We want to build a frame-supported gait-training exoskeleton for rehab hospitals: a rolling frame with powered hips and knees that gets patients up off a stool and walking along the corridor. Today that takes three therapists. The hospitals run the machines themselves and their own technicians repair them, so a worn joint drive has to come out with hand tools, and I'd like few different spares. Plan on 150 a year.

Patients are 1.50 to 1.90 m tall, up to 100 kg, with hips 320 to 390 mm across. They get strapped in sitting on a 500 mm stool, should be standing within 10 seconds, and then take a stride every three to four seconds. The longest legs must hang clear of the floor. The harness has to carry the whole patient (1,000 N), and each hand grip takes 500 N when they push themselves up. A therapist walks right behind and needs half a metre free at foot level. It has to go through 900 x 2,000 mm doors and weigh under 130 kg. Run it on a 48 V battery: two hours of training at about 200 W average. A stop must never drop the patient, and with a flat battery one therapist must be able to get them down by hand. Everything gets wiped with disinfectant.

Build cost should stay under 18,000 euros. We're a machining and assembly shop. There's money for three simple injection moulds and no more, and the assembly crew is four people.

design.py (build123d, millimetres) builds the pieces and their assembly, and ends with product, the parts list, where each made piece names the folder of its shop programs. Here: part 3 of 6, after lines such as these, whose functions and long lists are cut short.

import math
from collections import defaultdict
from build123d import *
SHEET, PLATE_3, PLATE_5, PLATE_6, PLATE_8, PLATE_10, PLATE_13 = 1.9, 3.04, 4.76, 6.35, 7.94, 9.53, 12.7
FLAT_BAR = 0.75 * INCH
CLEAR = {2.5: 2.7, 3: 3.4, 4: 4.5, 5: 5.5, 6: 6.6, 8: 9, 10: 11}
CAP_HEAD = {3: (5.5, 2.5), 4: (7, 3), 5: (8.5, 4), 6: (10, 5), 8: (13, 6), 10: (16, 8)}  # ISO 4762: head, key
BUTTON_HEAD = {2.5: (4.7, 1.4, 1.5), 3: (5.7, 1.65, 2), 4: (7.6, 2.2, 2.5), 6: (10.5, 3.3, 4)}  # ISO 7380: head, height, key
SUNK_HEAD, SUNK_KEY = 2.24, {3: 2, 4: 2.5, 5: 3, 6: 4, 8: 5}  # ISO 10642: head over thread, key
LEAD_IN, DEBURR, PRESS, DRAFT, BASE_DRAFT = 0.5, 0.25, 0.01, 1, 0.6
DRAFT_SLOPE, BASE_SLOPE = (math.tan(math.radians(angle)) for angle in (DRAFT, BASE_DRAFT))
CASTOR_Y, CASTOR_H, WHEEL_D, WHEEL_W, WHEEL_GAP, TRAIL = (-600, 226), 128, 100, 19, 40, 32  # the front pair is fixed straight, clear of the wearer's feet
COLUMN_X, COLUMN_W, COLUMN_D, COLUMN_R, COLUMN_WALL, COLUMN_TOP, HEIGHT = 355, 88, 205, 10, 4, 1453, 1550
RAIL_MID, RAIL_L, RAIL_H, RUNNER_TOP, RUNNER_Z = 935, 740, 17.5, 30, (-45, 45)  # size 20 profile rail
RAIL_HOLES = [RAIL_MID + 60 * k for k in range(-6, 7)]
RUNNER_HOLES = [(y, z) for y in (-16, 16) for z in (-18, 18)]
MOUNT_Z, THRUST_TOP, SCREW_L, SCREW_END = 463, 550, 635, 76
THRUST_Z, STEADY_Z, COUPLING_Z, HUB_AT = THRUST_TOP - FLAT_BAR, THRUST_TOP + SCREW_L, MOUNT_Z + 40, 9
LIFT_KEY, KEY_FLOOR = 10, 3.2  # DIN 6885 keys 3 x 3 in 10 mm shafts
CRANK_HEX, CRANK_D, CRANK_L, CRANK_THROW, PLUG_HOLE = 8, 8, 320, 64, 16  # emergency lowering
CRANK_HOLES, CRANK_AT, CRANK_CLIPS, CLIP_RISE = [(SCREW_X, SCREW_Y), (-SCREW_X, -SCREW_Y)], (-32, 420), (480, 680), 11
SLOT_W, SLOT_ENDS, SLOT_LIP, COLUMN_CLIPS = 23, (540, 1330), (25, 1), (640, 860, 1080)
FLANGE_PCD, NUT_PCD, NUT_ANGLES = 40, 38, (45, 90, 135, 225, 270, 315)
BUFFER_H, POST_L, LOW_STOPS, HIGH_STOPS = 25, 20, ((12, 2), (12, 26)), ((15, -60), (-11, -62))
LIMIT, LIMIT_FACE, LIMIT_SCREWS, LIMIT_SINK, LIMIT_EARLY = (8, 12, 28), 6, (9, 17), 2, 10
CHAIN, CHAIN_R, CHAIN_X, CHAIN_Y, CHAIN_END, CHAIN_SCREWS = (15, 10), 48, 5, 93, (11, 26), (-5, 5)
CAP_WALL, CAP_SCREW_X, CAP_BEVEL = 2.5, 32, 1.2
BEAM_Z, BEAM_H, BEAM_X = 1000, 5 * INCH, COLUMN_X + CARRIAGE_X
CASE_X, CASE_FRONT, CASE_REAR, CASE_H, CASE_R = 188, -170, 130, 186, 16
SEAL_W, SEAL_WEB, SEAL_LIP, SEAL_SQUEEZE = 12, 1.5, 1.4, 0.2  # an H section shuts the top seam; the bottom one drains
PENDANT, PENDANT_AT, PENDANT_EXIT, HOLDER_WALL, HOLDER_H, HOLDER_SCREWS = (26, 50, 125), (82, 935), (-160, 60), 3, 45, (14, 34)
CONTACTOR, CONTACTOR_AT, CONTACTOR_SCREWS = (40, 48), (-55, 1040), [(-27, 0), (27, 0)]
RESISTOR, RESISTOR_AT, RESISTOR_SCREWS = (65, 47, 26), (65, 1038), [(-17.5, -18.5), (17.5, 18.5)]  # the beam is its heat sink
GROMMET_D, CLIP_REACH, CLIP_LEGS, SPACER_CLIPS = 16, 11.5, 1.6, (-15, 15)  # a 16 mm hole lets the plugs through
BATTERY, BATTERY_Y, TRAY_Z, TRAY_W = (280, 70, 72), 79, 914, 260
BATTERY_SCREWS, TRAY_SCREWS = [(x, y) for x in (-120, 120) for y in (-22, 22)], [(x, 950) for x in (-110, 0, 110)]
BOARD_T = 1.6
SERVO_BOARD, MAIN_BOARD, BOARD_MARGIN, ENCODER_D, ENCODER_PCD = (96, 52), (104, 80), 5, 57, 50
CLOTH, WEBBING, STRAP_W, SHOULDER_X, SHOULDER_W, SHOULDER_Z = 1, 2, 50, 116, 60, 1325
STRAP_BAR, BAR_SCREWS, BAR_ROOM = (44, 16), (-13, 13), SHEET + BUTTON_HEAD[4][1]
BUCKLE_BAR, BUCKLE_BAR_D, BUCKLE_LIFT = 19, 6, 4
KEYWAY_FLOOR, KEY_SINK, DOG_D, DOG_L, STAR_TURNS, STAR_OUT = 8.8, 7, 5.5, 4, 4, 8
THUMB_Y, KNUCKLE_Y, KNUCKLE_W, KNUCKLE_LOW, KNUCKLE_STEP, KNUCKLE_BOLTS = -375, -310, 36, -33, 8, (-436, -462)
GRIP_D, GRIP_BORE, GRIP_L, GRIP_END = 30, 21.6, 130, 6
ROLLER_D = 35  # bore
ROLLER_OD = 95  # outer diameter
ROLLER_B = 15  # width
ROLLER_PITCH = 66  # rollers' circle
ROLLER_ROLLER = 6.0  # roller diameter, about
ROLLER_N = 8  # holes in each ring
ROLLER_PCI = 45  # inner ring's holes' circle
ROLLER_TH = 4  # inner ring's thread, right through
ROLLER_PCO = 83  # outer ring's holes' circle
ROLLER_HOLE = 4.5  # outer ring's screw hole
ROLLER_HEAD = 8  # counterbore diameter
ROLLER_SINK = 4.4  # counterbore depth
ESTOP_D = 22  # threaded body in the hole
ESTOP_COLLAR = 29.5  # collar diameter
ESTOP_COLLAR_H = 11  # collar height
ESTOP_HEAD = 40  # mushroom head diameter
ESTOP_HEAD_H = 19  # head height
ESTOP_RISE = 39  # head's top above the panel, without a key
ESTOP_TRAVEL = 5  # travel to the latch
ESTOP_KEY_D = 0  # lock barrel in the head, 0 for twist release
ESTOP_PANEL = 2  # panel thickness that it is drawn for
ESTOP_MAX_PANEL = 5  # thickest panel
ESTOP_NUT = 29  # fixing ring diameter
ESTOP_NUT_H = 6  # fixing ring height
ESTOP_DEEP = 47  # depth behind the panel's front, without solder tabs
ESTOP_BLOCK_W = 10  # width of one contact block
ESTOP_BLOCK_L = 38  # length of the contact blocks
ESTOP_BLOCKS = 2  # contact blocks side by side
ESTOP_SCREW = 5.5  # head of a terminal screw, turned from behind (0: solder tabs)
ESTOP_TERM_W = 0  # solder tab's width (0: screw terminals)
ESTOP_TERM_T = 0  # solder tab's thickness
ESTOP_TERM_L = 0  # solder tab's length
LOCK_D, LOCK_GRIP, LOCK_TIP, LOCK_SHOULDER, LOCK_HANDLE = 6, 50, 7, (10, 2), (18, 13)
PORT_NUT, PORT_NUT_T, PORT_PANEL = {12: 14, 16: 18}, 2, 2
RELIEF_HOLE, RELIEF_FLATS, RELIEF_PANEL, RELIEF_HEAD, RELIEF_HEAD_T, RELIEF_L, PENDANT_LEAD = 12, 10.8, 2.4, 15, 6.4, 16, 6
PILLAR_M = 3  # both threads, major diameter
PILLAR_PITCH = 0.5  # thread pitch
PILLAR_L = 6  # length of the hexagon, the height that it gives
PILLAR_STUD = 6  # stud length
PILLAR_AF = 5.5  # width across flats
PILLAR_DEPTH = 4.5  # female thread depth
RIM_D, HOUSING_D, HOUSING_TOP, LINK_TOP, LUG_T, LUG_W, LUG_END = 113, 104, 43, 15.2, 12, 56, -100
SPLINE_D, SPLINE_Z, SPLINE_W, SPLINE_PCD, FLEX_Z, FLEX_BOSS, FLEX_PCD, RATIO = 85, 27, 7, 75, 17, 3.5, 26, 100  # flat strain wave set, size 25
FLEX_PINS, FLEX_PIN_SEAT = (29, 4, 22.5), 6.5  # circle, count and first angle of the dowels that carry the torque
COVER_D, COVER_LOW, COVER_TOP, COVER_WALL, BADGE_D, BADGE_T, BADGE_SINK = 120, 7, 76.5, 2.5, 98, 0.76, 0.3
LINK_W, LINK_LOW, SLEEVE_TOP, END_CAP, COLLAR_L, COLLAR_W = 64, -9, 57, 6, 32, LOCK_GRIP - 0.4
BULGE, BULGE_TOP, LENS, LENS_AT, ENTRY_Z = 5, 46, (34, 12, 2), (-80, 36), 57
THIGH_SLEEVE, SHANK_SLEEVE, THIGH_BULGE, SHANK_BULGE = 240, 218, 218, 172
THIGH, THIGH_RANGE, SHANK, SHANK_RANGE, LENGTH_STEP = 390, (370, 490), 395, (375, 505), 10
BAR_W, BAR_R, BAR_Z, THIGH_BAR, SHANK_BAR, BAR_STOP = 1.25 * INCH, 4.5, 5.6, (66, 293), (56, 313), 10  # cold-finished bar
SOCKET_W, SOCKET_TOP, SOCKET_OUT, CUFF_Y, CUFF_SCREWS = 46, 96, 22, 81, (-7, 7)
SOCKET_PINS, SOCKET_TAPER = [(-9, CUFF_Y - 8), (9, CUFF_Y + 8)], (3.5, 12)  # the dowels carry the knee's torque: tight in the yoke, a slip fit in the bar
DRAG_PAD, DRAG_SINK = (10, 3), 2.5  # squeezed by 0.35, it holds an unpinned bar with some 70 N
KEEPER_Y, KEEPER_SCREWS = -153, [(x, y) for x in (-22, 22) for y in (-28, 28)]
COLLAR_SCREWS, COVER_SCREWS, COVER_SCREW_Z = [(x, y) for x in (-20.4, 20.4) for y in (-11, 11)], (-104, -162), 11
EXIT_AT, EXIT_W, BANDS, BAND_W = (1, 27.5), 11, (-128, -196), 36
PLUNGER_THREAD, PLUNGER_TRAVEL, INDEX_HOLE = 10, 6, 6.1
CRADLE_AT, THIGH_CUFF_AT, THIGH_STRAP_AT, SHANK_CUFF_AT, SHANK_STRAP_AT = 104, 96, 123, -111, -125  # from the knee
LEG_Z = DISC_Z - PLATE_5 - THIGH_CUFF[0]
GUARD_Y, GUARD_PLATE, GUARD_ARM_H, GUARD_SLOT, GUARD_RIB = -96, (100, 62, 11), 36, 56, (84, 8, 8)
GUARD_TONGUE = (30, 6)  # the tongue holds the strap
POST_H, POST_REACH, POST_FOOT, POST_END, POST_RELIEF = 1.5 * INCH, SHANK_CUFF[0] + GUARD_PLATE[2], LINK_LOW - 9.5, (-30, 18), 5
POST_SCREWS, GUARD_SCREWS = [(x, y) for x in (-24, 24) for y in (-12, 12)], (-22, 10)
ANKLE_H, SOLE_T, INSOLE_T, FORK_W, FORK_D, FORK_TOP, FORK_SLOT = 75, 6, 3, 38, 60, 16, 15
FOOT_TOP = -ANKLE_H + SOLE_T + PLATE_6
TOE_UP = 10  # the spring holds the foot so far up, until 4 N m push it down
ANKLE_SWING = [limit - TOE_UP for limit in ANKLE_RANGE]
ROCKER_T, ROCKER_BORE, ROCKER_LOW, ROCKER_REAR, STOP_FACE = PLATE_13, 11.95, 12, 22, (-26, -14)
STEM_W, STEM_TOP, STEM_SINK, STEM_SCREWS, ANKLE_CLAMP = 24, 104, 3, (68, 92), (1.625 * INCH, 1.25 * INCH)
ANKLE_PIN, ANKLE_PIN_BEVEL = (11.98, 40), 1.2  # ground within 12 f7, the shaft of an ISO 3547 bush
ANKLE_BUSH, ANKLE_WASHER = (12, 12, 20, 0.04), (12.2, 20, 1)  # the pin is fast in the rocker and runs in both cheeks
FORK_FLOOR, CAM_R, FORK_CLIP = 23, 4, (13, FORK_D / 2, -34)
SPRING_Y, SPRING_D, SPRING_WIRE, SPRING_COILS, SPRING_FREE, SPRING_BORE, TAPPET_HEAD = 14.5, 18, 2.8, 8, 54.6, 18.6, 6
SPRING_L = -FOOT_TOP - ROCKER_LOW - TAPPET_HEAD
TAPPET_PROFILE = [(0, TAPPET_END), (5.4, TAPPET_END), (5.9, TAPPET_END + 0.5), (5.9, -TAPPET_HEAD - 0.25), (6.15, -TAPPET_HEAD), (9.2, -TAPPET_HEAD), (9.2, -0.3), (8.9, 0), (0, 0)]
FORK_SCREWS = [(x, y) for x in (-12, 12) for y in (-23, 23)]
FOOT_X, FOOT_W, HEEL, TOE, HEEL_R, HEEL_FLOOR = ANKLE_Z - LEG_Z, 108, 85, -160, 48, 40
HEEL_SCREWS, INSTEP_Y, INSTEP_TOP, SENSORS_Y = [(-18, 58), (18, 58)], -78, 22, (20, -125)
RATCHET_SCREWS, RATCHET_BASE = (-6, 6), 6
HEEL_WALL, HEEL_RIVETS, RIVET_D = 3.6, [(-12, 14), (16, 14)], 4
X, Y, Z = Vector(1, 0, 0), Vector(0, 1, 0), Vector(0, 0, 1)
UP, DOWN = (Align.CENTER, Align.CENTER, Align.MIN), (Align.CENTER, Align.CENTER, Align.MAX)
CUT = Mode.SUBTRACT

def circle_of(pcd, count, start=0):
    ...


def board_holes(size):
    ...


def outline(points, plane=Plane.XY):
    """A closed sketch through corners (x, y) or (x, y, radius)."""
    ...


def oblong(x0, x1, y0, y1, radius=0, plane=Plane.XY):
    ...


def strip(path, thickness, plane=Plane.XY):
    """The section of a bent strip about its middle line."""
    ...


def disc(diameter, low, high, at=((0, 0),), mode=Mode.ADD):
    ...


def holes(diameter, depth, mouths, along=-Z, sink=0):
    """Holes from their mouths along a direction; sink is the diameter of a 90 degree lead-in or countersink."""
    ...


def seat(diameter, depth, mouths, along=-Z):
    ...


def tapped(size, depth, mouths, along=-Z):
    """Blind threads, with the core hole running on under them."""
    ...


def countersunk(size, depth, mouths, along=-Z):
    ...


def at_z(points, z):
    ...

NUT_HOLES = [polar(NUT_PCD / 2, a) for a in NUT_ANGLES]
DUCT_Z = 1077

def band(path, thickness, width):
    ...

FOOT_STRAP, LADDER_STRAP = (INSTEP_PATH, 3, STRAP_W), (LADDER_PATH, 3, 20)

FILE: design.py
def make_keeper():  # closes the channel and carries the servo board
    with BuildPart() as plate:
        with BuildSketch():
            RectangleRounded(LUG_W, 104, 3)
        extrude(amount=PLATE_6)
        holes(CLEAR[4], PLATE_6, at_z(KEEPER_SCREWS, PLATE_6))
        holes(3, PLATE_6, at_z(board_holes(SERVO_BOARD[::-1]), PLATE_6))
    return plate.part


def make_collar_cap():
    with BuildPart() as plate:
        with BuildSketch():
            RectangleRounded(COLLAR_W, COLLAR_L - 0.6, 3)
        extrude(amount=PLATE_6)
        holes(CLEAR[4], PLATE_6, at_z(COLLAR_SCREWS, PLATE_6))
        holes(5, PLATE_6, [(0, 0, PLATE_6)])
    return plate.part


def sliding_bar(ends, sleeve, lengths):
    """Measured from the joint below it."""
    extrude(oblong(-BAR_W / 2, BAR_W / 2, -FLAT_BAR / 2, FLAT_BAR / 2, BAR_R, Plane.XZ.offset(-ends[0])), ends[1] - ends[0], dir=Y)
    holes(INDEX_HOLE, BAR_W, [(BAR_W / 2, length - sleeve - COLLAR_L / 2, 0) for length in range(lengths[0], lengths[1] + 1, LENGTH_STEP)], -X)
    tapped(4, 12, [(0, ends[1] - BAR_STOP, -FLAT_BAR / 2)], Z)


def make_thigh_bar():
    with BuildPart() as bar:
        sliding_bar(THIGH_BAR, THIGH_SLEEVE, THIGH_RANGE)
        holes(5, FLAT_BAR, [(0, CUFF_Y + y, FLAT_BAR / 2) for y in CUFF_SCREWS])
        holes(5.02, FLAT_BAR, at_z(SOCKET_PINS, FLAT_BAR / 2))
    return bar.part


def make_shank_bar():
    with BuildPart() as bar:
        sliding_bar(SHANK_BAR, SHANK_SLEEVE, SHANK_RANGE)
        extrude(oblong(-STEM_W / 2 - 0.1, STEM_W / 2 + 0.1, 0, STEM_TOP + 0.1, 4.5, Plane.XY.offset(-FLAT_BAR / 2)), STEM_SINK, dir=Z, mode=CUT)
        countersunk(6, FLAT_BAR, [(0, y, FLAT_BAR / 2) for y in STEM_SCREWS])
    return bar.part


def cover_form(sleeve, bulge_end, i=0):
    """A drum that flows into a sleeve, with the cable duct along its +x side; with i, the room under that wall."""
    half, top, end = LINK_W / 2 - i, SLEEVE_TOP - i, END_CAP - sleeve
    lean, rim = (top - COVER_LOW) * DRAFT_SLOPE, Plane.XY.offset(COVER_LOW)
    with BuildPart() as form:
        with Locations(Location((0, 0, COVER_LOW), (0, 0, 90))):
            high = COVER_TOP - COVER_LOW - i
            Cone(COVER_D / 2 - i, COVER_D / 2 - i - high * DRAFT_SLOPE, high, align=UP)
        fillet(form.edges().group_by(Axis.Z)[-1], 5 - i)
        extrude(outline([(-half, COVER_LOW), (half, COVER_LOW), (half - lean, top, 10 - i), (lean - half, top, 10 - i)], Plane.XZ), -end, dir=-Y)
        fillet([e for e in form.edges() if -COVER_D / 2 - 1 < e.center().Y < -40 and COVER_LOW + 1 < e.center().Z < top + 1], 8 + i)
        extrude(outline([(half - 3, i / 3 - bulge_end - 10), (half + BULGE, i / 3 - bulge_end, 6 - i), (half + BULGE, -36), (half - 3, -36)], rim), BULGE_TOP - COVER_LOW - i, dir=Z, taper=DRAFT)
        if i:
            for y in [screw + side for screw in COVER_SCREWS for side in (-2.8, 2.8)]:  # ribs beside the screws
                rib = [(y - 0.5, COVER_LOW), (y + 0.5, COVER_LOW), (y + 0.9, BULGE_TOP), (y - 0.9, BULGE_TOP)]
                extrude(outline(rib, Plane((half + 0.2, 0, 0), x_dir=Y, z_dir=(1, 0, DRAFT_SLOPE))), 2 * BULGE, dir=X, mode=CUT)
        else:
            split(bisect_by=Plane((0, end, COVER_LOW), z_dir=(0, 1, -DRAFT_SLOPE)))
    return form.part

def lamp_window():
    with BuildPart() as window:
        with BuildSketch(Plane((LINK_W / 2 + BULGE - COVER_WALL - 1, *LENS_AT), x_dir=Y, z_dir=X)):
            RectangleRounded(LENS[0] - 8, LENS[1] - 6, 2)
        extrude(amount=70, taper=-1)
    return window.part


def joint_cover(sleeve, bulge_end):
    """For the left leg: the cable duct, its lamp and the cable entry lie at the rear."""
    with BuildPart() as cover:
        add(cover_form(sleeve, bulge_end))
        add(cover_form(sleeve, bulge_end, COVER_WALL), mode=CUT)
        holes(BADGE_D + 0.6, BADGE_SINK, [(0, 0, COVER_TOP)])
        add(lamp_window(), mode=CUT)
        holes(GROMMET_D, 8, [(COVER_D / 2 + 1, 0, ENTRY_Z)], -X)
        holes(CLEAR[3], 2 * LINK_W, [(LINK_W, y, COVER_SCREW_Z) for y in COVER_SCREWS], -X)
    return cover.part


def make_left_hip_cover():
    return joint_cover(THIGH_SLEEVE, THIGH_BULGE)


def make_right_hip_cover():
    return mirror(make_left_hip_cover(), Plane.YZ)


def make_left_knee_cover():
    return joint_cover(SHANK_SLEEVE, SHANK_BULGE)


def make_right_knee_cover():
    return mirror(make_left_knee_cover(), Plane.YZ)


def make_cover_disc():
    with BuildPart() as badge:
        disc(BADGE_D, 0, BADGE_T)
    return badge.part


def make_lamp_lens():
    with BuildPart() as lens:
        with BuildSketch(Plane.YZ):
            RectangleRounded(*LENS[:2], 3)
        extrude(amount=LENS[2])
    return lens.part


def make_sleeve_end():
    outer, inner, top = LINK_W / 2 + 1, COLLAR_W / 2 + 0.3, SLEEVE_TOP + 1
    with BuildPart() as cap:
        half = [(inner, LINK_TOP + 0.3), (inner, LINK_LOW, 1), (outer, LINK_LOW, 2), (outer, top, 11)]
        extrude(outline(half + [(-x, *rest) for x, *rest in half[::-1]], Plane.XZ), END_CAP / 2, both=True)
        extrude(oblong(EXIT_AT[0] - EXIT_W / 2, EXIT_AT[0] + EXIT_W / 2, 0, EXIT_AT[1] + 5, 3.5, Plane.XZ), END_CAP, both=True, mode=CUT)  # lifts off the cable
    return cap.part


def make_guard_post():
    side = LINK_W / 2
    with BuildPart() as post:
        section = [(side, POST_FOOT, 2), (side, LINK_LOW), (-side, LINK_LOW), (-side, COVER_LOW - 0.1), (-side - 12, POST_END[1], 5), (-POST_REACH, POST_END[1], 2),
                   (-POST_REACH, POST_END[0], 2), (16 - POST_REACH, POST_END[0], 5), (-side - 8, POST_FOOT, 12)]
        extrude(outline(section, Plane.XZ), POST_H / 2, both=True)
        with BuildSketch(Plane.XZ):  # relief for the link's edge
            with Locations((-side, LINK_LOW + POST_RELIEF)):
                Circle(POST_RELIEF)
        extrude(amount=POST_H / 2, both=True, mode=CUT)
        countersunk(5, LINK_LOW - POST_FOOT, at_z(POST_SCREWS, POST_FOOT), Z)
        tapped(6, 14, [(-POST_REACH, 0, z) for z in GUARD_SCREWS], X)
    return post.part


def make_guard_arm():
    with BuildPart() as arm:
        with BuildSketch(Plane.YZ):
            half = [(GUARD_ARM_H / 2, LEG_Z - 42, 6), (GUARD_ARM_H / 2, -16, 3), (25, -16, 3), (25, POST_END[1], 6)]
            add(outline(half + [(-y, z, r) for y, z, r in half[::-1]]))
            with Locations((0, LEG_Z)):
                SlotCenterToCenter(GUARD_SLOT, CLEAR[6], rotation=90, mode=CUT)
        extrude(amount=PLATE_8 / 2, both=True)
        holes(CLEAR[6], PLATE_8, [(PLATE_8 / 2, 0, z) for z in GUARD_SCREWS], -X)
    return arm.part


def make_guard_plate():
    (width, height, thick), (length, rib, rise), strap = GUARD_PLATE, GUARD_RIB, SHANK_STRAP_AT - GUARD_Y
    with BuildPart() as plate:
        half = [(height / 2, width / 2, 8), (-height / 2, width / 2, 8), (-height / 2, GUARD_TONGUE[0] / 2, 7), (strap - 20, GUARD_TONGUE[0] / 2, 8)]
        extrude(outline(half + [(y, -z, r) for y, z, r in half[::-1]], Plane.YZ), thick, dir=-X)
        extrude(oblong(-height, -height / 2, -width, width, 0, Plane.YZ.offset(-GUARD_TONGUE[1])), thick, dir=-X, mode=CUT)
        with BuildSketch(Plane.YZ.offset(-thick)):  # ribs that guide the arm
            with GridLocations(GUARD_ARM_H + 0.4 + rib, 1, 2, 1):
                RectangleRounded(rib, length, 3)
        extrude(amount=-rise)
        holes(6, thick, [(0, 0, 0)], -X)
        holes(4, thick, [(0, strap + y, 0) for y in BAR_SCREWS], -X)
    return plate.part


# Ankle and foot

def make_ankle_clamp():
    """Straddles the bar's end and squeezes the rocker's stem into its pocket; z = 0 lies on the stem."""
    (width, depth), ends = ANKLE_CLAMP, (SHANK_BAR[0], STEM_TOP)
    with BuildPart() as clamp:
        extrude(oblong(-width / 2, width / 2, *ends, 0, Plane.XY.offset(FLAT_BAR)), depth, dir=-Z)
        extrude(oblong(-BAR_W / 2 - 0.1, BAR_W / 2 + 0.1, *ends), FLAT_BAR, dir=Z, mode=CUT)
        holes(6, depth, [(0, y, 0) for y in STEM_SCREWS])
    return clamp.part


def make_ankle_rocker():
    swung = lambda y, z, angle: tuple(Vector(y, z).rotate(Axis.Z, angle))[:2]
    with BuildPart() as rocker:
        stem = [(*swung(s * STEM_W / 2, z, TOE_UP), 5) for s, z in ((1, 10), (1, STEM_TOP), (-1, STEM_TOP), (-1, 12))]
        toe, heel = (swung(y, -FORK_FLOOR, -ANKLE_SWING[1]) for y in STOP_FACE)  # lands flat on the fork's floor
        nose = [(toe[0], -3, 5), (*toe, 1), (*heel, 1), (heel[0] + 6, -ROCKER_LOW, 4)]
        extrude(outline([(ROCKER_REAR, -ROCKER_LOW, CAM_R), (ROCKER_REAR, 2, 4), *stem, *nose], Plane.YZ), ROCKER_T / 2, both=True)
        holes(ROCKER_BORE, ROCKER_T, [(ROCKER_T / 2, 0, 0)], -X)
        holes(CLEAR[6], ROCKER_T, [(ROCKER_T / 2, *swung(0, z, TOE_UP)) for z in STEM_SCREWS], -X)
    return rocker.part


def make_ankle_pin():
    d, length = ANKLE_PIN
    with BuildPart() as pin:
        disc(d, 0, length)
        chamfer(pin.edges().filter_by(GeomType.CIRCLE), ANKLE_PIN_BEVEL)
    return pin.part


def make_left_ankle_fork():
    half = FORK_D / 2
    with BuildPart() as fork:
        extrude(outline([(-half, FOOT_TOP), (half, FOOT_TOP), (half, -20, 10), (14, FORK_TOP, 12), (-14, FORK_TOP, 12), (-half, -20, 10)], Plane.YZ), FORK_W / 2, both=True)
        with Locations((0, 0, -FORK_FLOOR)):
            Box(FORK_SLOT, FORK_D, 40, align=UP, mode=CUT)
        seat(SPRING_BORE, -FOOT_TOP - ROCKER_LOW, [(0, SPRING_Y, FOOT_TOP)], Z)  # its end in the cheeks stops the tappet
        for s in (-1, 1):
            seat(ANKLE_BUSH[0] + 2, FORK_W / 2, [(s * FORK_W / 2, 0, 0)], X * -s)
        tapped(5, 8, [FORK_CLIP], -Y)
        tapped(5, 12, at_z(FORK_SCREWS, FOOT_TOP), Z)
    return fork.part


def make_right_ankle_fork():
    return mirror(make_left_ankle_fork(), Plane.YZ)


def make_tappet():
    return turned(*TAPPET_PROFILE)


def make_ankle_spring():
    return make_ring(SPRING_D - 2 * SPRING_WIRE, SPRING_D, SPRING_L)


def foot_plan():
    """The left foot from above, with its tab under the fork."""
    inner, outer, tab, edge = -FOOT_X - FOOT_W / 2, -FOOT_X + FOOT_W / 2, FORK_D / 2 + 3, FORK_W / 2 + 1
    return outline([(inner, TOE, 25), (outer, TOE, 25), (outer, -tab, 12), (edge, -tab, 5), (edge, tab, 5), (outer, tab, 3), (outer, HEEL, HEEL_R), (inner, HEEL, HEEL_R)])


def make_left_footplate():
    with BuildPart() as plate:
        extrude(foot_plan(), PLATE_6, dir=Z)
        countersunk(5, PLATE_6, at_z(FORK_SCREWS, 0), Z)
        holes(4, PLATE_6, [(x - FOOT_X, y, PLATE_6) for x, y in HEEL_SCREWS])
        for s, screws in ((-1, BAR_SCREWS), (1, (0,))):
            tapped(3, 8, [(s * FOOT_W / 2 - FOOT_X, INSTEP_Y + y, PLATE_6 / 2) for y in screws], X * -s)
    return plate.part


def make_right_footplate():
    return mirror(make_left_footplate(), Plane.YZ)


def make_sole():
    with BuildPart() as sole:
        extrude(foot_plan(), SOLE_T / 2, both=True)
        holes(7, SOLE_T, at_z(FORK_SCREWS, SOLE_T / 2))  # ways for the key
    return sole.part


def make_insole():
    half = FOOT_W / 2 - 4
    with BuildPart() as insole:
        extrude(outline([(-half, TOE + 3, 22), (half, TOE + 3, 22), (half, HEEL_FLOOR - 1, 3), (-half, HEEL_FLOOR - 1, 3)]), INSOLE_T, dir=Z)
    return insole.part


def sensor_way():  # for the sole sensors' tail
    with BuildPart() as way:
        extrude(outline([(29, 0), (43, 0), (42, 5.5, 2), (30, 5.5, 2)], Plane.YZ), FOOT_W, both=True)
    return way.part


def heel_moulding():
    half, front, high, wall = FOOT_W / 2, -45, 62, HEEL_WALL
    with BuildPart() as cup:
        extrude(outline([(-half, front - 5), (half, front - 5), (half, HEEL, HEEL_R), (-half, HEEL, HEEL_R)]), high, dir=Z, taper=DRAFT)
        room = [(wall - half, front - 6), (half - wall, front - 6), (half - wall, HEEL - wall, HEEL_R - wall), (wall - half, HEEL - wall, HEEL_R - wall)]
        extrude(outline(room), high + 1, dir=Z, taper=-DRAFT, mode=CUT)
        floor = [(2 - half, HEEL_FLOOR + 5), (half - 2, HEEL_FLOOR + 5), (half - 2, HEEL - 2), (2 - half, HEEL - 2)]
        with BuildSketch() as web:
            add(outline(floor))
            add(oblong(2 - half, half - 2, front, HEEL - 2, HEEL_R - 2), mode=Mode.INTERSECT)
        extrude(web.sketch, INSOLE_T, dir=Z)
        extrude(outline([(front, 0), (HEEL + 1, 0), (HEEL + 1, high - 1), (35, high - 1, 40), (front + 2, 26, 14)], Plane.YZ), FOOT_W, both=True, mode=Mode.INTERSECT)
        add(sensor_way(), mode=CUT)
        countersunk(4, INSOLE_T, at_z(HEEL_SCREWS, INSOLE_T))
    return cup.part


def make_heel_cup():
    with BuildPart() as cup:
        add(heel_moulding())
        for s in (-1, 1):
            holes(RIVET_D, HEEL_WALL, [(s * FOOT_W / 2, y, z) for y, z in HEEL_RIVETS], X * -s)
    return cup.part


# Bought parts

def hexagon(across, low, high, mode=Mode.ADD):
    extrude(outline(circle_of(across / math.cos(math.pi / 6), 6), Plane.XY.offset(low)), high - low, dir=Z, mode=mode)


def turned(*profile):
    with BuildPart() as part:
        revolve(outline(profile, Plane.XZ), Axis.Z)
    return part.part


def make_ring(bore, outside, width):
    with BuildPart() as ring:
        revolve(oblong(bore / 2, outside / 2, 0, width, 0, Plane.XZ), Axis.Z)
    return ring.part


def race(bore, outside, width, edge, play):
    """One ring of a ball bearing; the row of balls is drawn as a ridge on the inner ring."""
    split, half = (2 * bore + outside) / 6 + play, 0.12 * width
    return turned((edge, 0), (split, 0), (split, width / 2 - half), (split + half, width / 2), (split, width / 2 + half), (split, width), (edge, width))


def make_inner_race(bore, outside, width):
    return race(bore, outside, width, bore / 2, 0)


def make_outer_race(bore, outside, width):
    return race(bore, outside, width, outside / 2, 0.04)


def make_dowel(d, length):
    return turned((0, 0), (0.4 * d, 0), (d / 2, 0.1 * d), (d / 2, length - 0.1 * d), (0.4 * d, length), (0, length))


def socket_screw(d, length, head, key, top, deep):
    with BuildPart() as screw:
        revolve(outline([(0, -length), (0.4 * d, -length), (d / 2, 0.1 * d - length), *head, (0, top)], Plane.XZ), Axis.Z)
        hexagon(key, top - deep, top, CUT)
    return screw.part


def make_cap_screw(d, length):
    head, key = CAP_HEAD[d]
    return socket_screw(d, length, [(d / 2, 0), (head / 2, 0), (head / 2, 0.9 * d), (0.45 * head, d)], key, d, 0.55 * d)


def make_button_screw(d, length):
    head, high, key = BUTTON_HEAD[d]
    return socket_screw(d, length, [(d / 2, 0), (head / 2, 0), (head / 2, 0.15 * high), (0.42 * head, 0.6 * high), (0.62 * key, high)], key, high, 0.6 * high)


def make_sunk_screw(d, length):
    return socket_screw(d, length, [(d / 2, (1 - SUNK_HEAD) * d / 2), (SUNK_HEAD * d / 2, 0)], SUNK_KEY[d], 0, 0.44 * d)


def make_set_screw(d, length):
    return socket_screw(d, length, [(d / 2, 0)], d / 2, 0, d / 2)


def make_thumb_screw():
    with BuildPart() as screw:
        disc(6, 1 - KNUCKLE_W, 0)
        revolve(outline([(0, 0), (7, 0), (7, 3), (13, 3), (13, 12, 2), (0, 12)], Plane.XZ), Axis.Z)
        disc(5, 3, 12, circle_of(28, 8), CUT)
    return screw.part


def make_nut(d, across, height):
    with BuildPart() as nut:
        hexagon(across, 0, height)
        revolve(outline([(d / 2, 0), (across / 2 - 0.1, 0), (0.6 * across, 0.07 * across), (0.6 * across, height - 0.07 * across), (across / 2 - 0.1, height), (d / 2, height)], Plane.XZ), Axis.Z, mode=Mode.INTERSECT)
    return nut.part


def make_lock_nut():
    with BuildPart() as nut:
        disc(17, 0, 5)
        extrude(oblong(-9.5, 9.5, -9.5, 9.5, 3, Plane.XY.offset(5)), 9, dir=Z)
        disc(12, 0, 14, mode=CUT)
    return nut.part


def make_standoff(d, across, length, stud):
    with BuildPart() as post:
        hexagon(across, 0, length)
        disc(d, -stud, 0)
        disc(d, 1, length, mode=CUT)
    return post.part


def make_bush(shaft, length, flange, play=0):
    r, bore = shaft / 2, (shaft + play) / 2
    return turned((bore, 1), (flange / 2, 1), (flange / 2, 0), (r + 1, 0), (r + 1, 1.8 - length), (r + 0.7, 1 - length), (bore, 1 - length))


def make_castor_stem():
    with BuildPart() as stem:
        disc(12, CASTOR_H, CASTOR_H + 25)
        hexagon(22, CASTOR_H - 6, CASTOR_H)
        disc(16, 36, CASTOR_H - 6)
        hexagon(10, 36, 48, CUT)  # a key tightens it from below, between the wheels
    return stem.part


def make_castor_hood(play=0.1):  # without play it is fast on its stem
    with BuildPart() as hood:
        extrude(outline([(-8, 112), (-22, 60, 30), (-16, 24, 12), (TRAIL + 17, 16, 25), (TRAIL + 42, 55, 30), (TRAIL + 24, 100, 30), (20, 112)], Plane.YZ), WHEEL_GAP / 2 - 2, both=True)
        revolve(outline([(0, 40), (17, 40), (26, 90, 60), (26, CASTOR_H - 6 - play, 2), (0, CASTOR_H - 6 - play)], Plane.XZ), Axis.Z)
        for s in (-1, 1):
            holes(WHEEL_D + 4, 20, [(s * (WHEEL_GAP / 2 - 0.3), TRAIL, WHEEL_D / 2)], X * s)
        holes(10.1, WHEEL_GAP, [(WHEEL_GAP / 2, TRAIL, WHEEL_D / 2)], -X)
        disc(16 + play, 0, CASTOR_H, mode=CUT)
    return hood.part


def make_castor_wheels():
    face = WHEEL_GAP / 2 + WHEEL_W + 2
    half = [(5, WHEEL_GAP / 2 - 1.9), (9, WHEEL_GAP / 2 - 1.9), (9, WHEEL_GAP / 2), (44, WHEEL_GAP / 2), (44, face - 2), (36, face),
            (33, face), (33, face - 1.5), (31.5, face - 1.5), (31.5, face), (0, face)]  # the groove is the hub cap's seam
    return turned(*half, *[(r, -z) for r, z in half[::-1]])


def make_castor_tyre():
    return turned((44, -WHEEL_W / 2), (WHEEL_D / 2, -WHEEL_W / 2, 4), (WHEEL_D / 2, WHEEL_W / 2, 4), (44, WHEEL_W / 2))


def make_castor_pedal(reach):
    with BuildPart() as pedal:
        side = [(-3, 109), (2, 116, 3), (28, 112, 12), (41, 96, 6), (reach, 96, 2), (reach, 89, 2), (36, 88, 6), (26, 100, 10)]  # from the axle
        extrude(outline([(TRAIL + y, *rest) for y, *rest in side], Plane.YZ), 8, both=True)
    return pedal.part


def rail_section(play):
    half = [(0, 10 + play), (8, 10 + play), (10, 7.3 + play), (12, 7.3 + play), (14, 10 + play), (RAIL_H + play, 10 + play)]
    return outline(half + [(x, -y) for x, y in half[::-1]])


def make_guide_rail():
    with BuildPart() as rail:
        extrude(rail_section(0), RAIL_L / 2, both=True)
        holes(6, RAIL_H, [(RAIL_H, 0, z - RAIL_MID) for z in RAIL_HOLES], -X)
        holes(9.5, 8.5, [(RAIL_H, 0, z - RAIL_MID) for z in RAIL_HOLES], -X)
    return rail.part


def make_runner_block():
    with BuildPart() as block:
        extrude(oblong(4.6, RUNNER_TOP, -22, 22), 25.25, both=True)
        extrude(oblong(4.6, RUNNER_TOP - 1.3, -21.3, 21.3), 38.75, both=True)
        extrude(rail_section(0.1), 40, both=True, mode=CUT)
        holes(5, 6, [(RUNNER_TOP, y, z) for y, z in RUNNER_HOLES], -X)
    return block.part


def keyway(floor, z, length):
    """DIN 6885, 3 wide, toward +x."""
    with BuildSketch(Plane.YZ.offset(floor)) as slot:
        with Locations((0, z)):
            SlotOverall(length, 3, rotation=90)
    extrude(slot.sketch, 3, dir=X, mode=CUT)


def make_ball_screw():
    top = SCREW_L + SCREW_END
    with BuildPart() as screw:
        add(turned((0, -45), (4.5, -45), (5, -44.5), (5, -30), (6, -30), (6, 0), (8, 0), (8, SCREW_L), (5, SCREW_L), (5, SCREW_L + 10.7), (4.7, SCREW_L + 11), (4.7, top), (0, top)))
        hexagon(CRANK_HEX, top, top + 14)
        keyway(KEY_FLOOR, COUPLING_Z + HUB_AT - THRUST_TOP, LIFT_KEY)
    return screw.part


def make_lowering_crank():
    with BuildPart() as crank:
        with BuildLine(Plane.XZ):
            FilletPolyline((0, 20), (0, CRANK_L), (CRANK_THROW, CRANK_L), (CRANK_THROW, CRANK_L + 25), radius=14)
        with BuildSketch(Plane.XY.offset(20)):
            Circle(CRANK_D / 2)
        sweep()
        disc(12, 0, 24)
        disc(18, CRANK_L + 20, CRANK_L + 95, [(CRANK_THROW, 0)])
        hexagon(CRANK_HEX + 0.1, 0, 14, CUT)
    return crank.part


def make_crank_clip():
    """Stands on a wall at y = 0 and holds a rod along z."""
    with BuildPart() as clip:
        with BuildSketch():
            add(oblong(-CRANK_D / 2, 22, 0, 2))
            add(oblong(-2, 2, 0, CLIP_RISE))
            with Locations((0, CLIP_RISE)):
                Circle(CRANK_D / 2 + 1.5)
                Circle(CRANK_D / 2, mode=CUT)
            add(oblong(0.6 - CRANK_D / 2, CRANK_D / 2 - 0.6, CLIP_RISE, 2 * CLIP_RISE), mode=CUT)
        extrude(amount=12, both=True)
    return clip.part


def make_hole_plug():  # its fingers are drawn as one skirt
    r = PLUG_HOLE / 2
    return turned((0, 0), (r - 1.1, 0), (r - 1.1, -9), (r - 0.5, -9), (r + 0.4, -CAP_WALL - 0.6), (r, -CAP_WALL), (r, 0), (r + 2, 0), (r + 2, 1.5, 1), (0, 1.5))


def make_snap_rivet():  # its legs are drawn as one skirt
    r, grip = RIVET_D / 2, 3.2
    return turned((0, 0), (r - 0.8, 0), (r - 0.8, -4.6), (r - 0.3, -4.6), (r + 0.35, -grip - 0.4), (r, -grip), (r, 0), (2 * r, 0), (2 * r, 1.5, 1.2), (0, 1.5))


def make_ball_nut():
    with BuildPart() as nut:
        disc(48, -10, 0)
        Box(40, 48, 20, mode=Mode.INTERSECT)
        disc(28, 0, 47)
        disc(16.2, -10, 47, mode=CUT)
        holes(CLEAR[5], 10, at_z(NUT_HOLES, 0))
    return nut.part


def make_lift_motor():
    with BuildPart() as motor:
        revolve(outline([(0, -170), (26, -170, 3), (26, -128), (28, -128), (28, -52), (26, -52), (26, 0), (12.98, 0), (12.98, 3), (5.05, 3), (5.05, -15), (0, -15)], Plane.XZ), Axis.Z)
        holes(4, 9, at_z(circle_of(FLANGE_PCD, 4, 45), 0))
    return motor.part


def make_lift_motor_shaft():
    with BuildPart() as shaft:
        disc(10, -14.9, 39)
        keyway(KEY_FLOOR, COUPLING_Z - HUB_AT - MOUNT_Z, LIFT_KEY)
    return shaft.part


def make_coupling():
    with BuildPart() as coupling:
        revolve(outline([(5, -15), (12.5, -15), (12.5, -2), (11.5, -2), (11.5, 2), (12.5, 2), (12.5, 15), (5, 15)], Plane.XZ), Axis.Z)
        extrude(oblong(0, KEY_FLOOR + 3.2, -1.5, 1.5), 15, both=True, mode=CUT)
        holes(5, 8, [(13, 0, z) for z in (-HUB_AT, HUB_AT)], -X)
    return coupling.part


def make_buffer():
    return turned((0, -12), (3, -12), (3, 0), (10, 0), (10, BUFFER_H, 2), (0, BUFFER_H))


def make_stop_post():  # DIN 6320
    with BuildPart() as post:
        disc(6, -11, 0)
        hexagon(10, 0, 6)
        disc(8, 6, POST_L)
    return post.part


def make_drag_pad():
    return turned((0, 0), (DRAG_PAD[0] / 2, 0), (DRAG_PAD[0] / 2, DRAG_PAD[1], 1), (0, DRAG_PAD[1]))


def make_limit_switch():
    """Lies on x = 0, with the middle of its face over the origin."""
    thick, width, length = LIMIT
    with BuildPart() as sensor:
        extrude(oblong(-width / 2, width / 2, LIMIT_FACE - length, LIMIT_FACE, 1, Plane.YZ), thick, dir=X)
        for d, depth in ((CLEAR[3], thick), (6.2, LIMIT_SINK)):
            holes(d, depth, [(thick, 0, -below) for below in LIMIT_SCREWS], -X)
    return sensor.part


def make_drag_chain():  # an end bracket with the first link; the links between the ends are drawn with the cables
    """Lies on y = 0; the chain goes on along z."""
    (width, high), (bracket, link_end) = CHAIN, CHAIN_END
    with BuildPart() as end:
        extrude(oblong(-width / 2, width / 2, 0, high, 0, Plane.XY.offset(-bracket)), bracket + link_end, dir=Z)
        extrude(oblong(-5, 5, 2, 9), link_end, both=True, mode=CUT)
        extrude(oblong(-5, 5, 2, high), bracket, both=True, mode=CUT)
        countersunk(3, 2, [(0, 2, z) for z in CHAIN_SCREWS], -Y)
    return end.part


def make_wall_clip():
    """Sticks on y = 0 and holds a 6 mm cable along z."""
    with BuildPart() as clip:
        with BuildSketch():
            add(oblong(-7.5, 7.5, 0, 2))
            with Locations((0, COLUMN_D / 2 - COLUMN_WALL - CHAIN_Y)):
                Circle(4.2)
                Circle(3, mode=CUT)
            add(oblong(-2.4, 2.4, 6, 12), mode=CUT)
        extrude(amount=10, both=True)
    return clip.part


def make_seam_seal():
    slot, half = SHEET / 2 - SEAL_SQUEEZE, SEAL_W / 2
    side = [(half, -slot - SEAL_LIP), (half, -slot), (SEAL_WEB / 2, -slot), (SEAL_WEB / 2, slot), (half, slot), (half, slot + SEAL_LIP, 1)]
    with BuildPart() as seal:
        extrude(outline(side + [(-y, *rest) for y, *rest in side[::-1]], Plane.YZ), CASE_X, both=True)
    return seal.part


def make_roller_outer_ring():
    p, h, c = ROLLER_PITCH / 2, ROLLER_ROLLER * 0.707, ROLLER_B / 2
    with BuildPart() as ring:
        with BuildSketch(Plane.XZ):
            with BuildLine():  # the V is the rollers' track
                Polyline((p + 0.25, 0), (ROLLER_OD / 2, 0), (ROLLER_OD / 2, ROLLER_B), (p + 0.25, ROLLER_B), (p + 0.25, c + h), (p + 0.25 + h, c), (p + 0.25, c - h), close=True)
            make_face()
        revolve(axis=Axis.Z)
        chamfer(ring.edges().filter_by(GeomType.CIRCLE).group_by(SortBy.RADIUS)[-1], ROLLER_B * 0.05)
        with Locations((0, 0, ROLLER_B)):
            with PolarLocations(ROLLER_PCO / 2, ROLLER_N):
                CounterBoreHole(ROLLER_HOLE / 2, ROLLER_HEAD / 2, ROLLER_SINK)
    return ring.part


def make_roller_inner_ring():
    p, h, c = ROLLER_PITCH / 2, ROLLER_ROLLER * 0.707, ROLLER_B / 2
    with BuildPart() as ring:
        with BuildSketch(Plane.XZ):
            with BuildLine():  # the row of crossed rollers is drawn as one ridge on this ring
                Polyline((ROLLER_D / 2, 0), (p - 0.25, 0), (p - 0.25, c - h), (p, c - h), (p + h, c), (p, c + h), (p - 0.25, c + h), (p - 0.25, ROLLER_B), (ROLLER_D / 2, ROLLER_B), close=True)
            make_face()
        revolve(axis=Axis.Z)
        chamfer(ring.edges().filter_by(GeomType.CIRCLE).group_by(SortBy.RADIUS)[0], ROLLER_B * 0.05)
        with PolarLocations(ROLLER_PCI / 2, ROLLER_N):
            Cylinder(ROLLER_TH / 2, 2 * ROLLER_B, mode=Mode.SUBTRACT)  # tapped through
    return ring.part


def make_circular_spline():
    with BuildPart() as ring:
        add(make_ring(63.6, SPLINE_D, SPLINE_W))
        holes(CLEAR[3], SPLINE_W, at_z(circle_of(SPLINE_PCD, 12), SPLINE_W))
    return ring.part


def make_flexspline():
    top = SPLINE_Z + SPLINE_W - FLEX_Z
    with BuildPart() as cup:
        revolve(outline([(8, 0), (17.5, 0), (17.5, 0.4), (31.6, 0.4, 2.5), (31.6, top), (30.8, top), (30.8, 1.1, 1.8), (17.5, 1.1), (17.5, FLEX_BOSS), (8, FLEX_BOSS)], Plane.XZ), Axis.Z)
        holes(CLEAR[4], FLEX_BOSS, at_z(circle_of(FLEX_PCD, 8), FLEX_BOSS))
        holes(3.01, FLEX_BOSS, at_z(circle_of(*FLEX_PINS), FLEX_BOSS))
    return cup.part


def make_wave_generator():
    with BuildPart() as plug:
        revolve(outline([(6, 0), (30.6, 0), (30.6, 6.7), (28, 6.7), (28, 4), (24.5, 4), (24.5, 6.7), (21, 6.7), (21, 3), (11, 3), (11, SPLINE_W), (6, SPLINE_W)], Plane.XZ), Axis.Z)
        extrude(oblong(0, 7.4, -1.5, 1.5), SPLINE_W, dir=Z, mode=CUT)
    return plug.part


def make_stator():
    with BuildPart() as stator:
        revolve(outline([(25.5, 0), (26.8, 0), (26.8, -5, 2), (33, -5, 2), (33, 0), (35, 0), (35, 10), (33, 10), (33, 15, 2), (26.8, 15, 2), (26.8, 10), (25.5, 10)], Plane.XZ), Axis.Z)
        with PolarLocations(25.5, 18):
            Box(2.4, 1.2, 10, align=UP, mode=CUT)
    return stator.part


def make_key(length):
    with BuildPart() as key:
        with BuildSketch(Plane.YZ):
            SlotOverall(length, 3, rotation=90)
        extrude(amount=3)
    return key.part


def make_circlip():
    with BuildPart() as clip:
        disc(14.4, 0, 1, [(0, 0.35)])
        disc(3.6, 0, 1, [(-3.3, -6.9), (3.3, -6.9)])
        disc(11.5, 0, 1, mode=CUT)
        disc(1.7, 0, 1, [(-3.3, -6.9), (3.3, -6.9)], CUT)
        extrude(oblong(-1.6, 1.6, -10, 0), 1, dir=Z, mode=CUT)
    return clip.part


def make_lip_seal():
    return turned((7.45, 0.6), (8.2, 0.6), (8.8, 2.2), (9.7, 2.2), (9.7, 0), (10.5, 0), (10.5, 3), (8.2, 3))


def make_o_ring():
    with BuildPart() as ring:
        Torus((82.6 + 1.5) / 2, 0.75)
    return ring.part


def make_plunger_body():
    with BuildPart() as body:
        disc(12, -PLUNGER_THREAD, 0)
        hexagon(14, 0, 6)
        disc(6.05, -PLUNGER_THREAD, 6, mode=CUT)
    return body.part


def make_plunger_pin():
    tip = -PLUNGER_THREAD - PLUNGER_TRAVEL
    return turned((0, tip), (2.5, tip), (2.98, tip + 0.5), (2.98, 6), (7, 6), (7, 12), (12.5, 15, 2), (12.5, 25, 4), (0, 25))


def make_star_screw():
    """From the end of its thread, which presses on the rod; the ISO 4028 dog point goes into the rod's hole."""
    with BuildPart() as screw:
        revolve(outline([(0, -DOG_L), (DOG_D / 2 - 0.5, -DOG_L), (DOG_D / 2, 0.5 - DOG_L), (DOG_D / 2, 0), (4, 0), (4, 15), (8, 15), (8, 22), (22, 25, 2), (22, 35, 4), (0, 35)], Plane.XZ), Axis.Z)
        disc(13, 20, 35, circle_of(48, 6), CUT)
    return screw.part


def make_lock_pin():  # with its two balls let in
    (collar, step), (handle, high), tip, r = LOCK_SHOULDER, LOCK_HANDLE, -LOCK_GRIP - LOCK_TIP, LOCK_D / 2 - 0.02
    return turned((0, tip), (r - 0.9, tip), (r, tip + 0.9), (r, 0), (collar / 2, 0), (collar / 2, step), (handle / 2, step, 1.5), (handle / 2, step + high, 1.5),
                  (r, step + high), (r, step + high + 3.5, 0.6), (0, step + high + 3.5))


def make_slot_lip():  # two close the beam's way against fingers
    """Drawn as it lies, turned in where the beam and its cable pass; the twist above and below is left out."""
    (wide, thick), passing = SLOT_LIP, (BEAM_Z - BEAM_H / 2 - 2, DUCT_Z + 5)
    root, turned_in = SLOT_W / 2 + 4, (FLAT_BAR + thick) / 2 + 0.1
    with BuildPart() as lip:
        edge = [(0.5, SLOT_ENDS[0] - 10), (0.5, passing[0] - 30), (root, passing[0]), (root, passing[1]), (0.5, passing[1] + 30), (0.5, SLOT_ENDS[1] + 10)]
        extrude(outline(edge + [(wide + 0.5, edge[-1][1]), (wide + 0.5, edge[0][1])], Plane.YZ), thick, dir=X)
        extrude(strip([(thick / 2, root), (thick / 2, turned_in, 4), (12, turned_in)], thick, Plane.XY.offset(passing[0])), passing[1] - passing[0], dir=Z)
    return lip.part


def make_cable_clip(d):  # band and rubber lining as one
    """The cable runs along y above the origin; the screw is at +x."""
    with BuildPart() as clip:
        with BuildSketch(Plane.XZ):
            add(oblong(0, CLIP_REACH + 6, 0, CLIP_LEGS))
            with Locations((0, d / 2 + 2.3)):
                Circle(d / 2 + 2.3)
                Circle(d / 2, mode=CUT)
        extrude(amount=6, both=True)
        holes(5.3, CLIP_LEGS, [(CLIP_REACH, 0, CLIP_LEGS)])
    return clip.part


def make_panel_socket(d, flange, front, rear):
    r = d / 2
    return turned((0, -rear), (r - 2.8, -rear), (r - 2.8, 4 - rear), (r, 4 - rear), (r, -2), (flange / 2, -2), (flange / 2, 0), (r, 0), (r, front), (r - 1.3, front), (r - 1.3, 1), (0, 1))


def make_socket_nut(thread_d):
    with BuildPart() as nut:
        with BuildSketch(Plane.XY.offset(PORT_PANEL)):
            RegularPolygon(PORT_NUT[thread_d] / 2, 6, major_radius=False)
            Circle(thread_d / 2 + 0.04, mode=Mode.SUBTRACT)
        extrude(amount=PORT_NUT_T)
    return nut.part


def make_grip():
    return turned((GRIP_BORE / 2, GRIP_END - GRIP_L), (GRIP_D / 2, GRIP_END - GRIP_L, 1), (GRIP_D / 2, GRIP_END, 10), (0, GRIP_END), (0, 0), (GRIP_BORE / 2, 0))


def make_buckle():  # latched; the adjuster's sliding bar, which jams the tail, is drawn as a fixed one
    half, side, end = STRAP_W / 2 + 0.5, STRAP_W / 2 + 5, BUCKLE_BAR + 6
    with BuildPart() as buckle:
        edge = [(-end, -side, 4), (-6, -side, 3), (0, 7 - side, 3), (6, -side, 3), (end, -side, 4)]
        extrude(outline(edge + [(-x, -y, r) for x, y, r in edge]), 3.5, both=True)
        for s in (-1, 1):
            extrude(oblong(s * (BUCKLE_BAR - 7), s * (end + 1), -half, half), 4, both=True, mode=CUT)
        with BuildSketch(Plane.XZ):
            with GridLocations(2 * BUCKLE_BAR, 1, 2, 1):
                Circle(BUCKLE_BAR_D / 2)
        extrude(amount=half, both=True)
        extrude(oblong(-5.3, -4.7, -side, side, 0, Plane.XY.offset(2.5)), 1, dir=Z, mode=CUT)  # where its halves part
        disc(5, 3.5, 4.3, [(2, s * 16) for s in (-1, 1)])  # rivets of the latches
    return buckle.part


def make_ratchet_buckle():
    with BuildPart() as buckle:
        extrude(outline([(-20, 0), (20, 0), (24, 17, 2), (6, 19, 6), (-4, 13, 4), (-20, 12, 2)], Plane.XZ), 13, both=True)
        extrude(oblong(-14, 2, -9, 9, 2, Plane.XY.offset(RATCHET_BASE)), 14, dir=Z, mode=CUT)
        with Locations((0, 0, RATCHET_BASE)):
            Box(50, LADDER_STRAP[2] + 0.4, LADDER_STRAP[1], align=UP, mode=CUT)
        holes(4, RATCHET_BASE, [(x, 0, 0) for x in RATCHET_SCREWS], Z)
    return buckle.part


def make_ladder_strap():  # without its teeth
    with BuildPart() as strap:
        add(band(*LADDER_STRAP))
        holes(CLEAR[3], LADDER_STRAP[1], [(FOOT_W / 2, FOOT_TOP - PLATE_6 / 2, 0)], X)
    return strap.part

def make_battery():
    with BuildPart() as pack:
        Box(*BATTERY, align=UP)
        fillet(pack.edges().filter_by(Axis.X), 4)
        holes(4, 10, at_z(BATTERY_SCREWS, 0), Z)
    return pack.part


def make_estop_body():
    with BuildPart() as body:
        Cylinder(ESTOP_COLLAR / 2, ESTOP_COLLAR_H, align=(Align.CENTER, Align.CENTER, Align.MIN))
        fillet(body.edges().group_by(Axis.Z)[-1], 1.2)
        Cylinder(ESTOP_D / 2, ESTOP_MAX_PANEL + ESTOP_NUT_H + 2, rotation=(180, 0, 0), align=(Align.CENTER, Align.CENTER, Align.MIN))
        with Locations((0, 0, ESTOP_COLLAR_H)):
            Cylinder(0.41 * ESTOP_D + 0.15, 2 * ESTOP_TRAVEL + 2, mode=Mode.SUBTRACT)  # the head's stem slides here
    return body.part


def make_estop_head():
    with BuildPart() as head:
        with Locations((0, 0, ESTOP_RISE - ESTOP_HEAD_H / 2)):
            Cylinder(ESTOP_HEAD / 2, ESTOP_HEAD_H)
        fillet(head.edges().group_by(Axis.Z)[-1], 0.5 * ESTOP_HEAD_H)
        fillet(head.edges().group_by(Axis.Z)[0], 1.5)
        with Locations((0, 0, ESTOP_COLLAR_H - 0.8)):
            Cylinder(0.41 * ESTOP_D, ESTOP_RISE - ESTOP_COLLAR_H - 2, align=(Align.CENTER, Align.CENTER, Align.MIN))
        if ESTOP_KEY_D:
            with Locations((0, 0, ESTOP_RISE - 1)):
                Cylinder(ESTOP_KEY_D / 2, 5, align=(Align.CENTER, Align.CENTER, Align.MIN))
            with Locations((0, 0, ESTOP_RISE + 4)):
                Box(2, 0.55 * ESTOP_KEY_D, 6, mode=Mode.SUBTRACT)  # keyway
        else:
            with BuildSketch(Plane.XY.offset(ESTOP_RISE)):  # arrows that show the way to turn
                for a in (0, 120, 240):
                    SlotArc(CenterArc((0, 0), 0.19 * ESTOP_HEAD, a, 60), 0.035 * ESTOP_HEAD)
                    with Locations(Location((0.19 * ESTOP_HEAD * math.cos(math.radians(a)), 0.19 * ESTOP_HEAD * math.sin(math.radians(a)), 0), (0, 0, a + 30))):
                        RegularPolygon(0.07 * ESTOP_HEAD, 3)
            extrude(amount=-0.7, mode=Mode.SUBTRACT)
    return head.part


def make_estop_nut():
    with BuildPart() as nut:
        with Locations((0, 0, -ESTOP_PANEL - ESTOP_NUT_H / 2)):
            Cylinder(ESTOP_NUT / 2, ESTOP_NUT_H)
            with PolarLocations(ESTOP_NUT / 2, 12):
                Cylinder(0.05 * ESTOP_NUT, ESTOP_NUT_H, mode=Mode.SUBTRACT)
            Cylinder(ESTOP_D / 2, ESTOP_NUT_H, mode=Mode.SUBTRACT)
    return nut.part


def make_estop_contacts():
    top = -ESTOP_MAX_PANEL - ESTOP_NUT_H - 2
    with BuildPart() as contacts:
        with Locations((0, 0, top - 3)):
            Box(ESTOP_COLLAR, ESTOP_COLLAR, 6)  # coupling on the body's end
        fillet(contacts.edges().filter_by(Axis.Z), 2)
        with Locations((0, 0, (top - 6 - ESTOP_DEEP) / 2)):
            with GridLocations(ESTOP_BLOCK_W, 0, ESTOP_BLOCKS, 1):
                Box(ESTOP_BLOCK_W - 0.3, ESTOP_BLOCK_L, ESTOP_DEEP + top - 6)
        if ESTOP_SCREW:
            with GridLocations(ESTOP_BLOCK_W, ESTOP_BLOCK_L, ESTOP_BLOCKS, 2):
                with Locations((0, 0, 8 - ESTOP_DEEP)):
                    Box(4.5, 12, 4.5, mode=Mode.SUBTRACT)  # the wire goes in at the block's end
            with GridLocations(ESTOP_BLOCK_W, ESTOP_BLOCK_L - 10, ESTOP_BLOCKS, 2):
                with Locations((0, 0, -ESTOP_DEEP)):
                    Cylinder(ESTOP_SCREW / 2 + 0.5, 6, mode=Mode.SUBTRACT)
                with Locations((0, 0, 2.2 - ESTOP_DEEP)):
                    Cylinder(ESTOP_SCREW / 2, 2.4)  # terminal screw, sunk
                with Locations((0, 0, 1 - ESTOP_DEEP)):
                    Box(ESTOP_SCREW, 1, 1.6, mode=Mode.SUBTRACT)
        else:
            with Locations((0, 0, -ESTOP_DEEP - ESTOP_TERM_L / 2)):
                with GridLocations(ESTOP_BLOCK_W, ESTOP_BLOCK_L - 1.6 * ESTOP_TERM_W, ESTOP_BLOCKS, 2):
                    Box(ESTOP_TERM_W, ESTOP_TERM_T, ESTOP_TERM_L)
    return contacts.part


def make_pillar_standoff():
    up, down = (Align.CENTER, Align.CENTER, Align.MIN), (Align.CENTER, Align.CENTER, Align.MAX)
    with BuildPart() as standoff:
        Cylinder(0.59 * PILLAR_AF, PILLAR_L, align=up)
        chamfer(standoff.edges().filter_by(GeomType.CIRCLE), 0.08 * PILLAR_AF)  # turned ends, which cut the hexagon's corners
        with BuildSketch():
            RegularPolygon(PILLAR_AF / 2, 6, major_radius=False, rotation=30)
        extrude(amount=PILLAR_L, mode=Mode.INTERSECT)
        with Locations((0, 0, PILLAR_L)):
            Cylinder(PILLAR_M / 2, PILLAR_DEPTH, align=down, mode=Mode.SUBTRACT)  # female thread, at its major diameter
        Cylinder(PILLAR_M / 2 - 0.65 * PILLAR_PITCH, 1.5 * PILLAR_PITCH, align=down)  # undercut
        with Locations((0, 0, -1.5 * PILLAR_PITCH)):
            Cylinder(PILLAR_M / 2, PILLAR_STUD - 1.5 * PILLAR_PITCH, align=down)  # stud
        chamfer(standoff.edges().group_by(Axis.Z)[0], 0.6 * PILLAR_PITCH)
    return standoff.part


def make_main_switch():
    with BuildPart() as switch:
        Box(19, 12.7, 11, align=DOWN)
        Box(7.8, 4.8, 17.1, align=DOWN)
        Box(21, 15, 2, align=UP)
        extrude(outline([(-8.3, 2), (8.3, 2), (8.3, 5.1), (-8.3, 3)], Plane.XZ), 5, both=True)
    return switch.part


def make_contactor():
    d, high = CONTACTOR
    with BuildPart() as contactor:
        extrude(oblong(-33, 33, -8, 8, 7), 3, dir=Z)
        disc(d, 0, high)
        disc(8, high, high + 8, [(-10, 0), (10, 0)])
        holes(CLEAR[4], 3, at_z(CONTACTOR_SCREWS, 3))
    return contactor.part


def make_brake_resistor():
    length, width, high = RESISTOR
    with BuildPart() as resistor:
        Box(length, width, 3, align=UP)
        Box(length, high, high, align=UP)
        holes(CLEAR[4], 3, at_z(RESISTOR_SCREWS, 3))
    return resistor.part


def make_pendant():
    """Stands in its holder, with its keys toward -x and its stop button on top."""
    thick, width, high = PENDANT
    with BuildPart() as pendant:
        extrude(oblong(-thick / 2, thick / 2, -width / 2, width / 2, 6), high, dir=Z)
        with BuildSketch(Plane.YZ.offset(-thick / 2)):
            with Locations((0, 85)):
                with GridLocations(20, 30, 2, 2):
                    Circle(7.5)
        extrude(amount=-1.5)
        revolve(outline([(0, high), (8, high), (8, high + 8), (12, high + 8), (12, high + 18, 5), (0, high + 18)], Plane.XZ), Axis.Z)
    return pendant.part


def make_pendant_holder():
    x, y, wall = PENDANT[0] / 2 + 0.3, PENDANT[1] / 2 + 0.3, HOLDER_WALL
    with BuildPart() as holder:
        extrude(oblong(-x - wall, x + wall, -y - wall, y + wall, 4, Plane.XY.offset(-wall)), HOLDER_H + wall, dir=Z)
        extrude(oblong(-x, x, -y, y, 2), HOLDER_H, dir=Z, mode=CUT)
        extrude(oblong(-2 * x, 6, -8, 8, 5), HOLDER_H, both=True, mode=CUT)
        countersunk(4, wall, [(x, 0, z) for z in HOLDER_SCREWS], X)
    return holder.part


def make_grommet():
    return turned((6, 2), (10.5, 2, 1.2), (10.5, 0), (GROMMET_D / 2, 0), (GROMMET_D / 2, -2), (10.5, -2), (10.5, -4, 1.2), (6, -4))


def make_strain_relief():
    """Two hinged halves that close on the pendant's lead; the head seats on the panel at z = 0, and the barbs snap behind it."""
    neck, tail = RELIEF_HOLE / 2 - 0.1, RELIEF_HEAD_T - RELIEF_L
    with BuildPart() as bush:
        revolve(outline([(0, tail), (neck - 0.8, tail), (neck + 0.6, -RELIEF_PANEL), (neck, -RELIEF_PANEL), (neck, 0), (0, 0)], Plane.XZ), Axis.Z)
        Box(RELIEF_HEAD, RELIEF_FLATS - 0.2, 2 * RELIEF_L, mode=Mode.INTERSECT)
        Box(RELIEF_HEAD, 0.3, RELIEF_L, align=DOWN, mode=CUT)
        with BuildSketch():
            Circle(RELIEF_HEAD / 2)
            Rectangle(RELIEF_HEAD, RELIEF_FLATS + 2.4, mode=Mode.INTERSECT)
        extrude(amount=RELIEF_HEAD_T)
        fillet(bush.faces().sort_by(Axis.Z)[-1].edges(), 0.8)
        holes(PENDANT_LEAD, RELIEF_L, [(0, 0, RELIEF_HEAD_T)])  # without the ridges that kink the lead
    return bush.part


def make_cable_boot():
    return turned((6, 7), (7.5, 7, 1), (11.5, 2, 2), (11.5, 0), (GROMMET_D / 2, 0), (GROMMET_D / 2, -2), (10.5, -2), (10.5, -4, 1.2), (6, -4))


# Assembly: every screw, standoff and castor stem goes in with medium threadlocker, except the hand screws.
# Bushes and shaft seals are sold oversize for their H7 bores, and are drawn at the nominal size

PLACES, BODIES = defaultdict(list), defaultdict(list, frame=[])
JOINS, JOINTS, STOPS, COUPLES, DRIVES, SPRINGS, CABLES, WHEELS, TOOLS, FOLLOWERS, BENDS = ([] for _ in range(11))
SIDES = {"left": 1, "right": -1}
HOME = Location()


def facing(point, way):
    return Plane(point, z_dir=way).location


def copies(piece, shape):
    return [place * shape for place in PLACES[piece]]


class Bench:
    """A sub-assembly: its pieces in the order in which they go on, placed in its own frame."""

    def __init__(self, name, frame, body):
        self.name, self.frame, self.body, self.steps = name, frame, body, []

    def point(self, *at):
        return [round(v, 3) for v in (self.frame * Pos(*at)).position]

    def way(self, way):
        return [round(v, 6) for v in (self.frame * Pos(way)).position - self.frame.position]

    def aside(self, name, place=HOME, body=None):
        return Bench(f"{self.name} {name}", self.frame * place, body or self.body)

    def copy(self, piece, place=HOME, body=None, join=None):
        PLACES[piece].append(self.frame * place)
        name = f"{piece}-{len(PLACES[piece])}"
        BODIES[body or self.body].append(name)
        if join:
            JOINS.append([name, *join])
        return name

    def step(self, names, way=None, travel=100):
        self.steps.append({"put": names, **({"from": self.way(way), "travel": travel} if way else {})})
        return names

    def put(self, piece, place=HOME, way=None, travel=100, body=None, join=None):
        return self.step([self.copy(piece, place, body, join)], way, travel)[0]

    def fit(self, piece, points, way, travel=70, body=None, join=None):
        """Screws and their like, with the head toward way."""
        return self.step([self.copy(piece, facing(point, way), body, join) for point in points], way, travel)

    def take(self, other, way=None, travel=100):
        self.steps.append({"group": other.name, "steps": other.steps})
        self.step(["@" + other.name], way, travel)

    def joint(self, name, kind, on, moves, at, axis, span=None, **more):
        JOINTS.append({"name": name, "type": kind, "on": on, "moves": moves, "at": self.point(*at), "axis": self.way(axis), **({"range": list(span)} if span else {}), **more})

    def plunger(self, name, at, way, body=None):
        pin = self.step([self.copy("Plunger body", facing(at, way), body), self.copy("Plunger pin", facing(at, way), name)], way, 30)[1]
        self.joint(name, "slide", body or self.body, name, at, way, (0, PLUNGER_TRAVEL))
        return pin

    def clip(self, screw, up, toward, d=6, fixing="Cap screw M5x10", body=None):
        """A P-clip whose cable lies on one side of its screw."""
        self.put(f"Cable clip {d}", Plane(Vector(screw) + toward * CLIP_REACH, x_dir=-toward, z_dir=up).location, up, 20, body)
        self.fit(fixing, [Vector(screw) + up * CLIP_LEGS], up, 20, body)

    def anchor(self, place, fixing="Button screw M4x8"):
        """A bar and two screws that clamp the webbing under them."""
        up = (place * Pos(Z)).position - place.position
        self.put("Strap bar", place, up, 20)
        self.fit(fixing, [(place * Pos(x, 0, SHEET)).position for x in BAR_SCREWS], up, 20)

    def thread(self, piece, place=HOME, join=None):
        name = self.copy(piece, place, join=join)
        self.steps.append({"put": [name], "in_place": "threaded"})
        return name

    def board(self, piece, size, place, fixings=None):
        """A board on standoffs."""
        up, fixings = (place * Pos(Z)).position - place.position, fixings or board_holes(size)
        self.fit("Standoff M3", [(place * Pos(x, y)).position for x, y in fixings], up, 20)
        self.put(piece, place * Pos(0, 0, PILLAR_L), up, 30)
        self.fit("Button screw M3x5", [(place * Pos(x, y, PILLAR_L + BOARD_T)).position for x, y in fixings], up, 20)

    def via(self, at, way, body=None):
        return [body or self.body, self.point(*at), self.way(Vector(way).normalized())]


def cable(d, *through, finish="black rubber"):
    CABLES.append({"d": d, "finish": finish, "through": list(through)})


def stop_both_ends(joint, span, a, b):
    STOPS.extend({"joint": joint, "at": end, "between": [a, b]} for end in span)
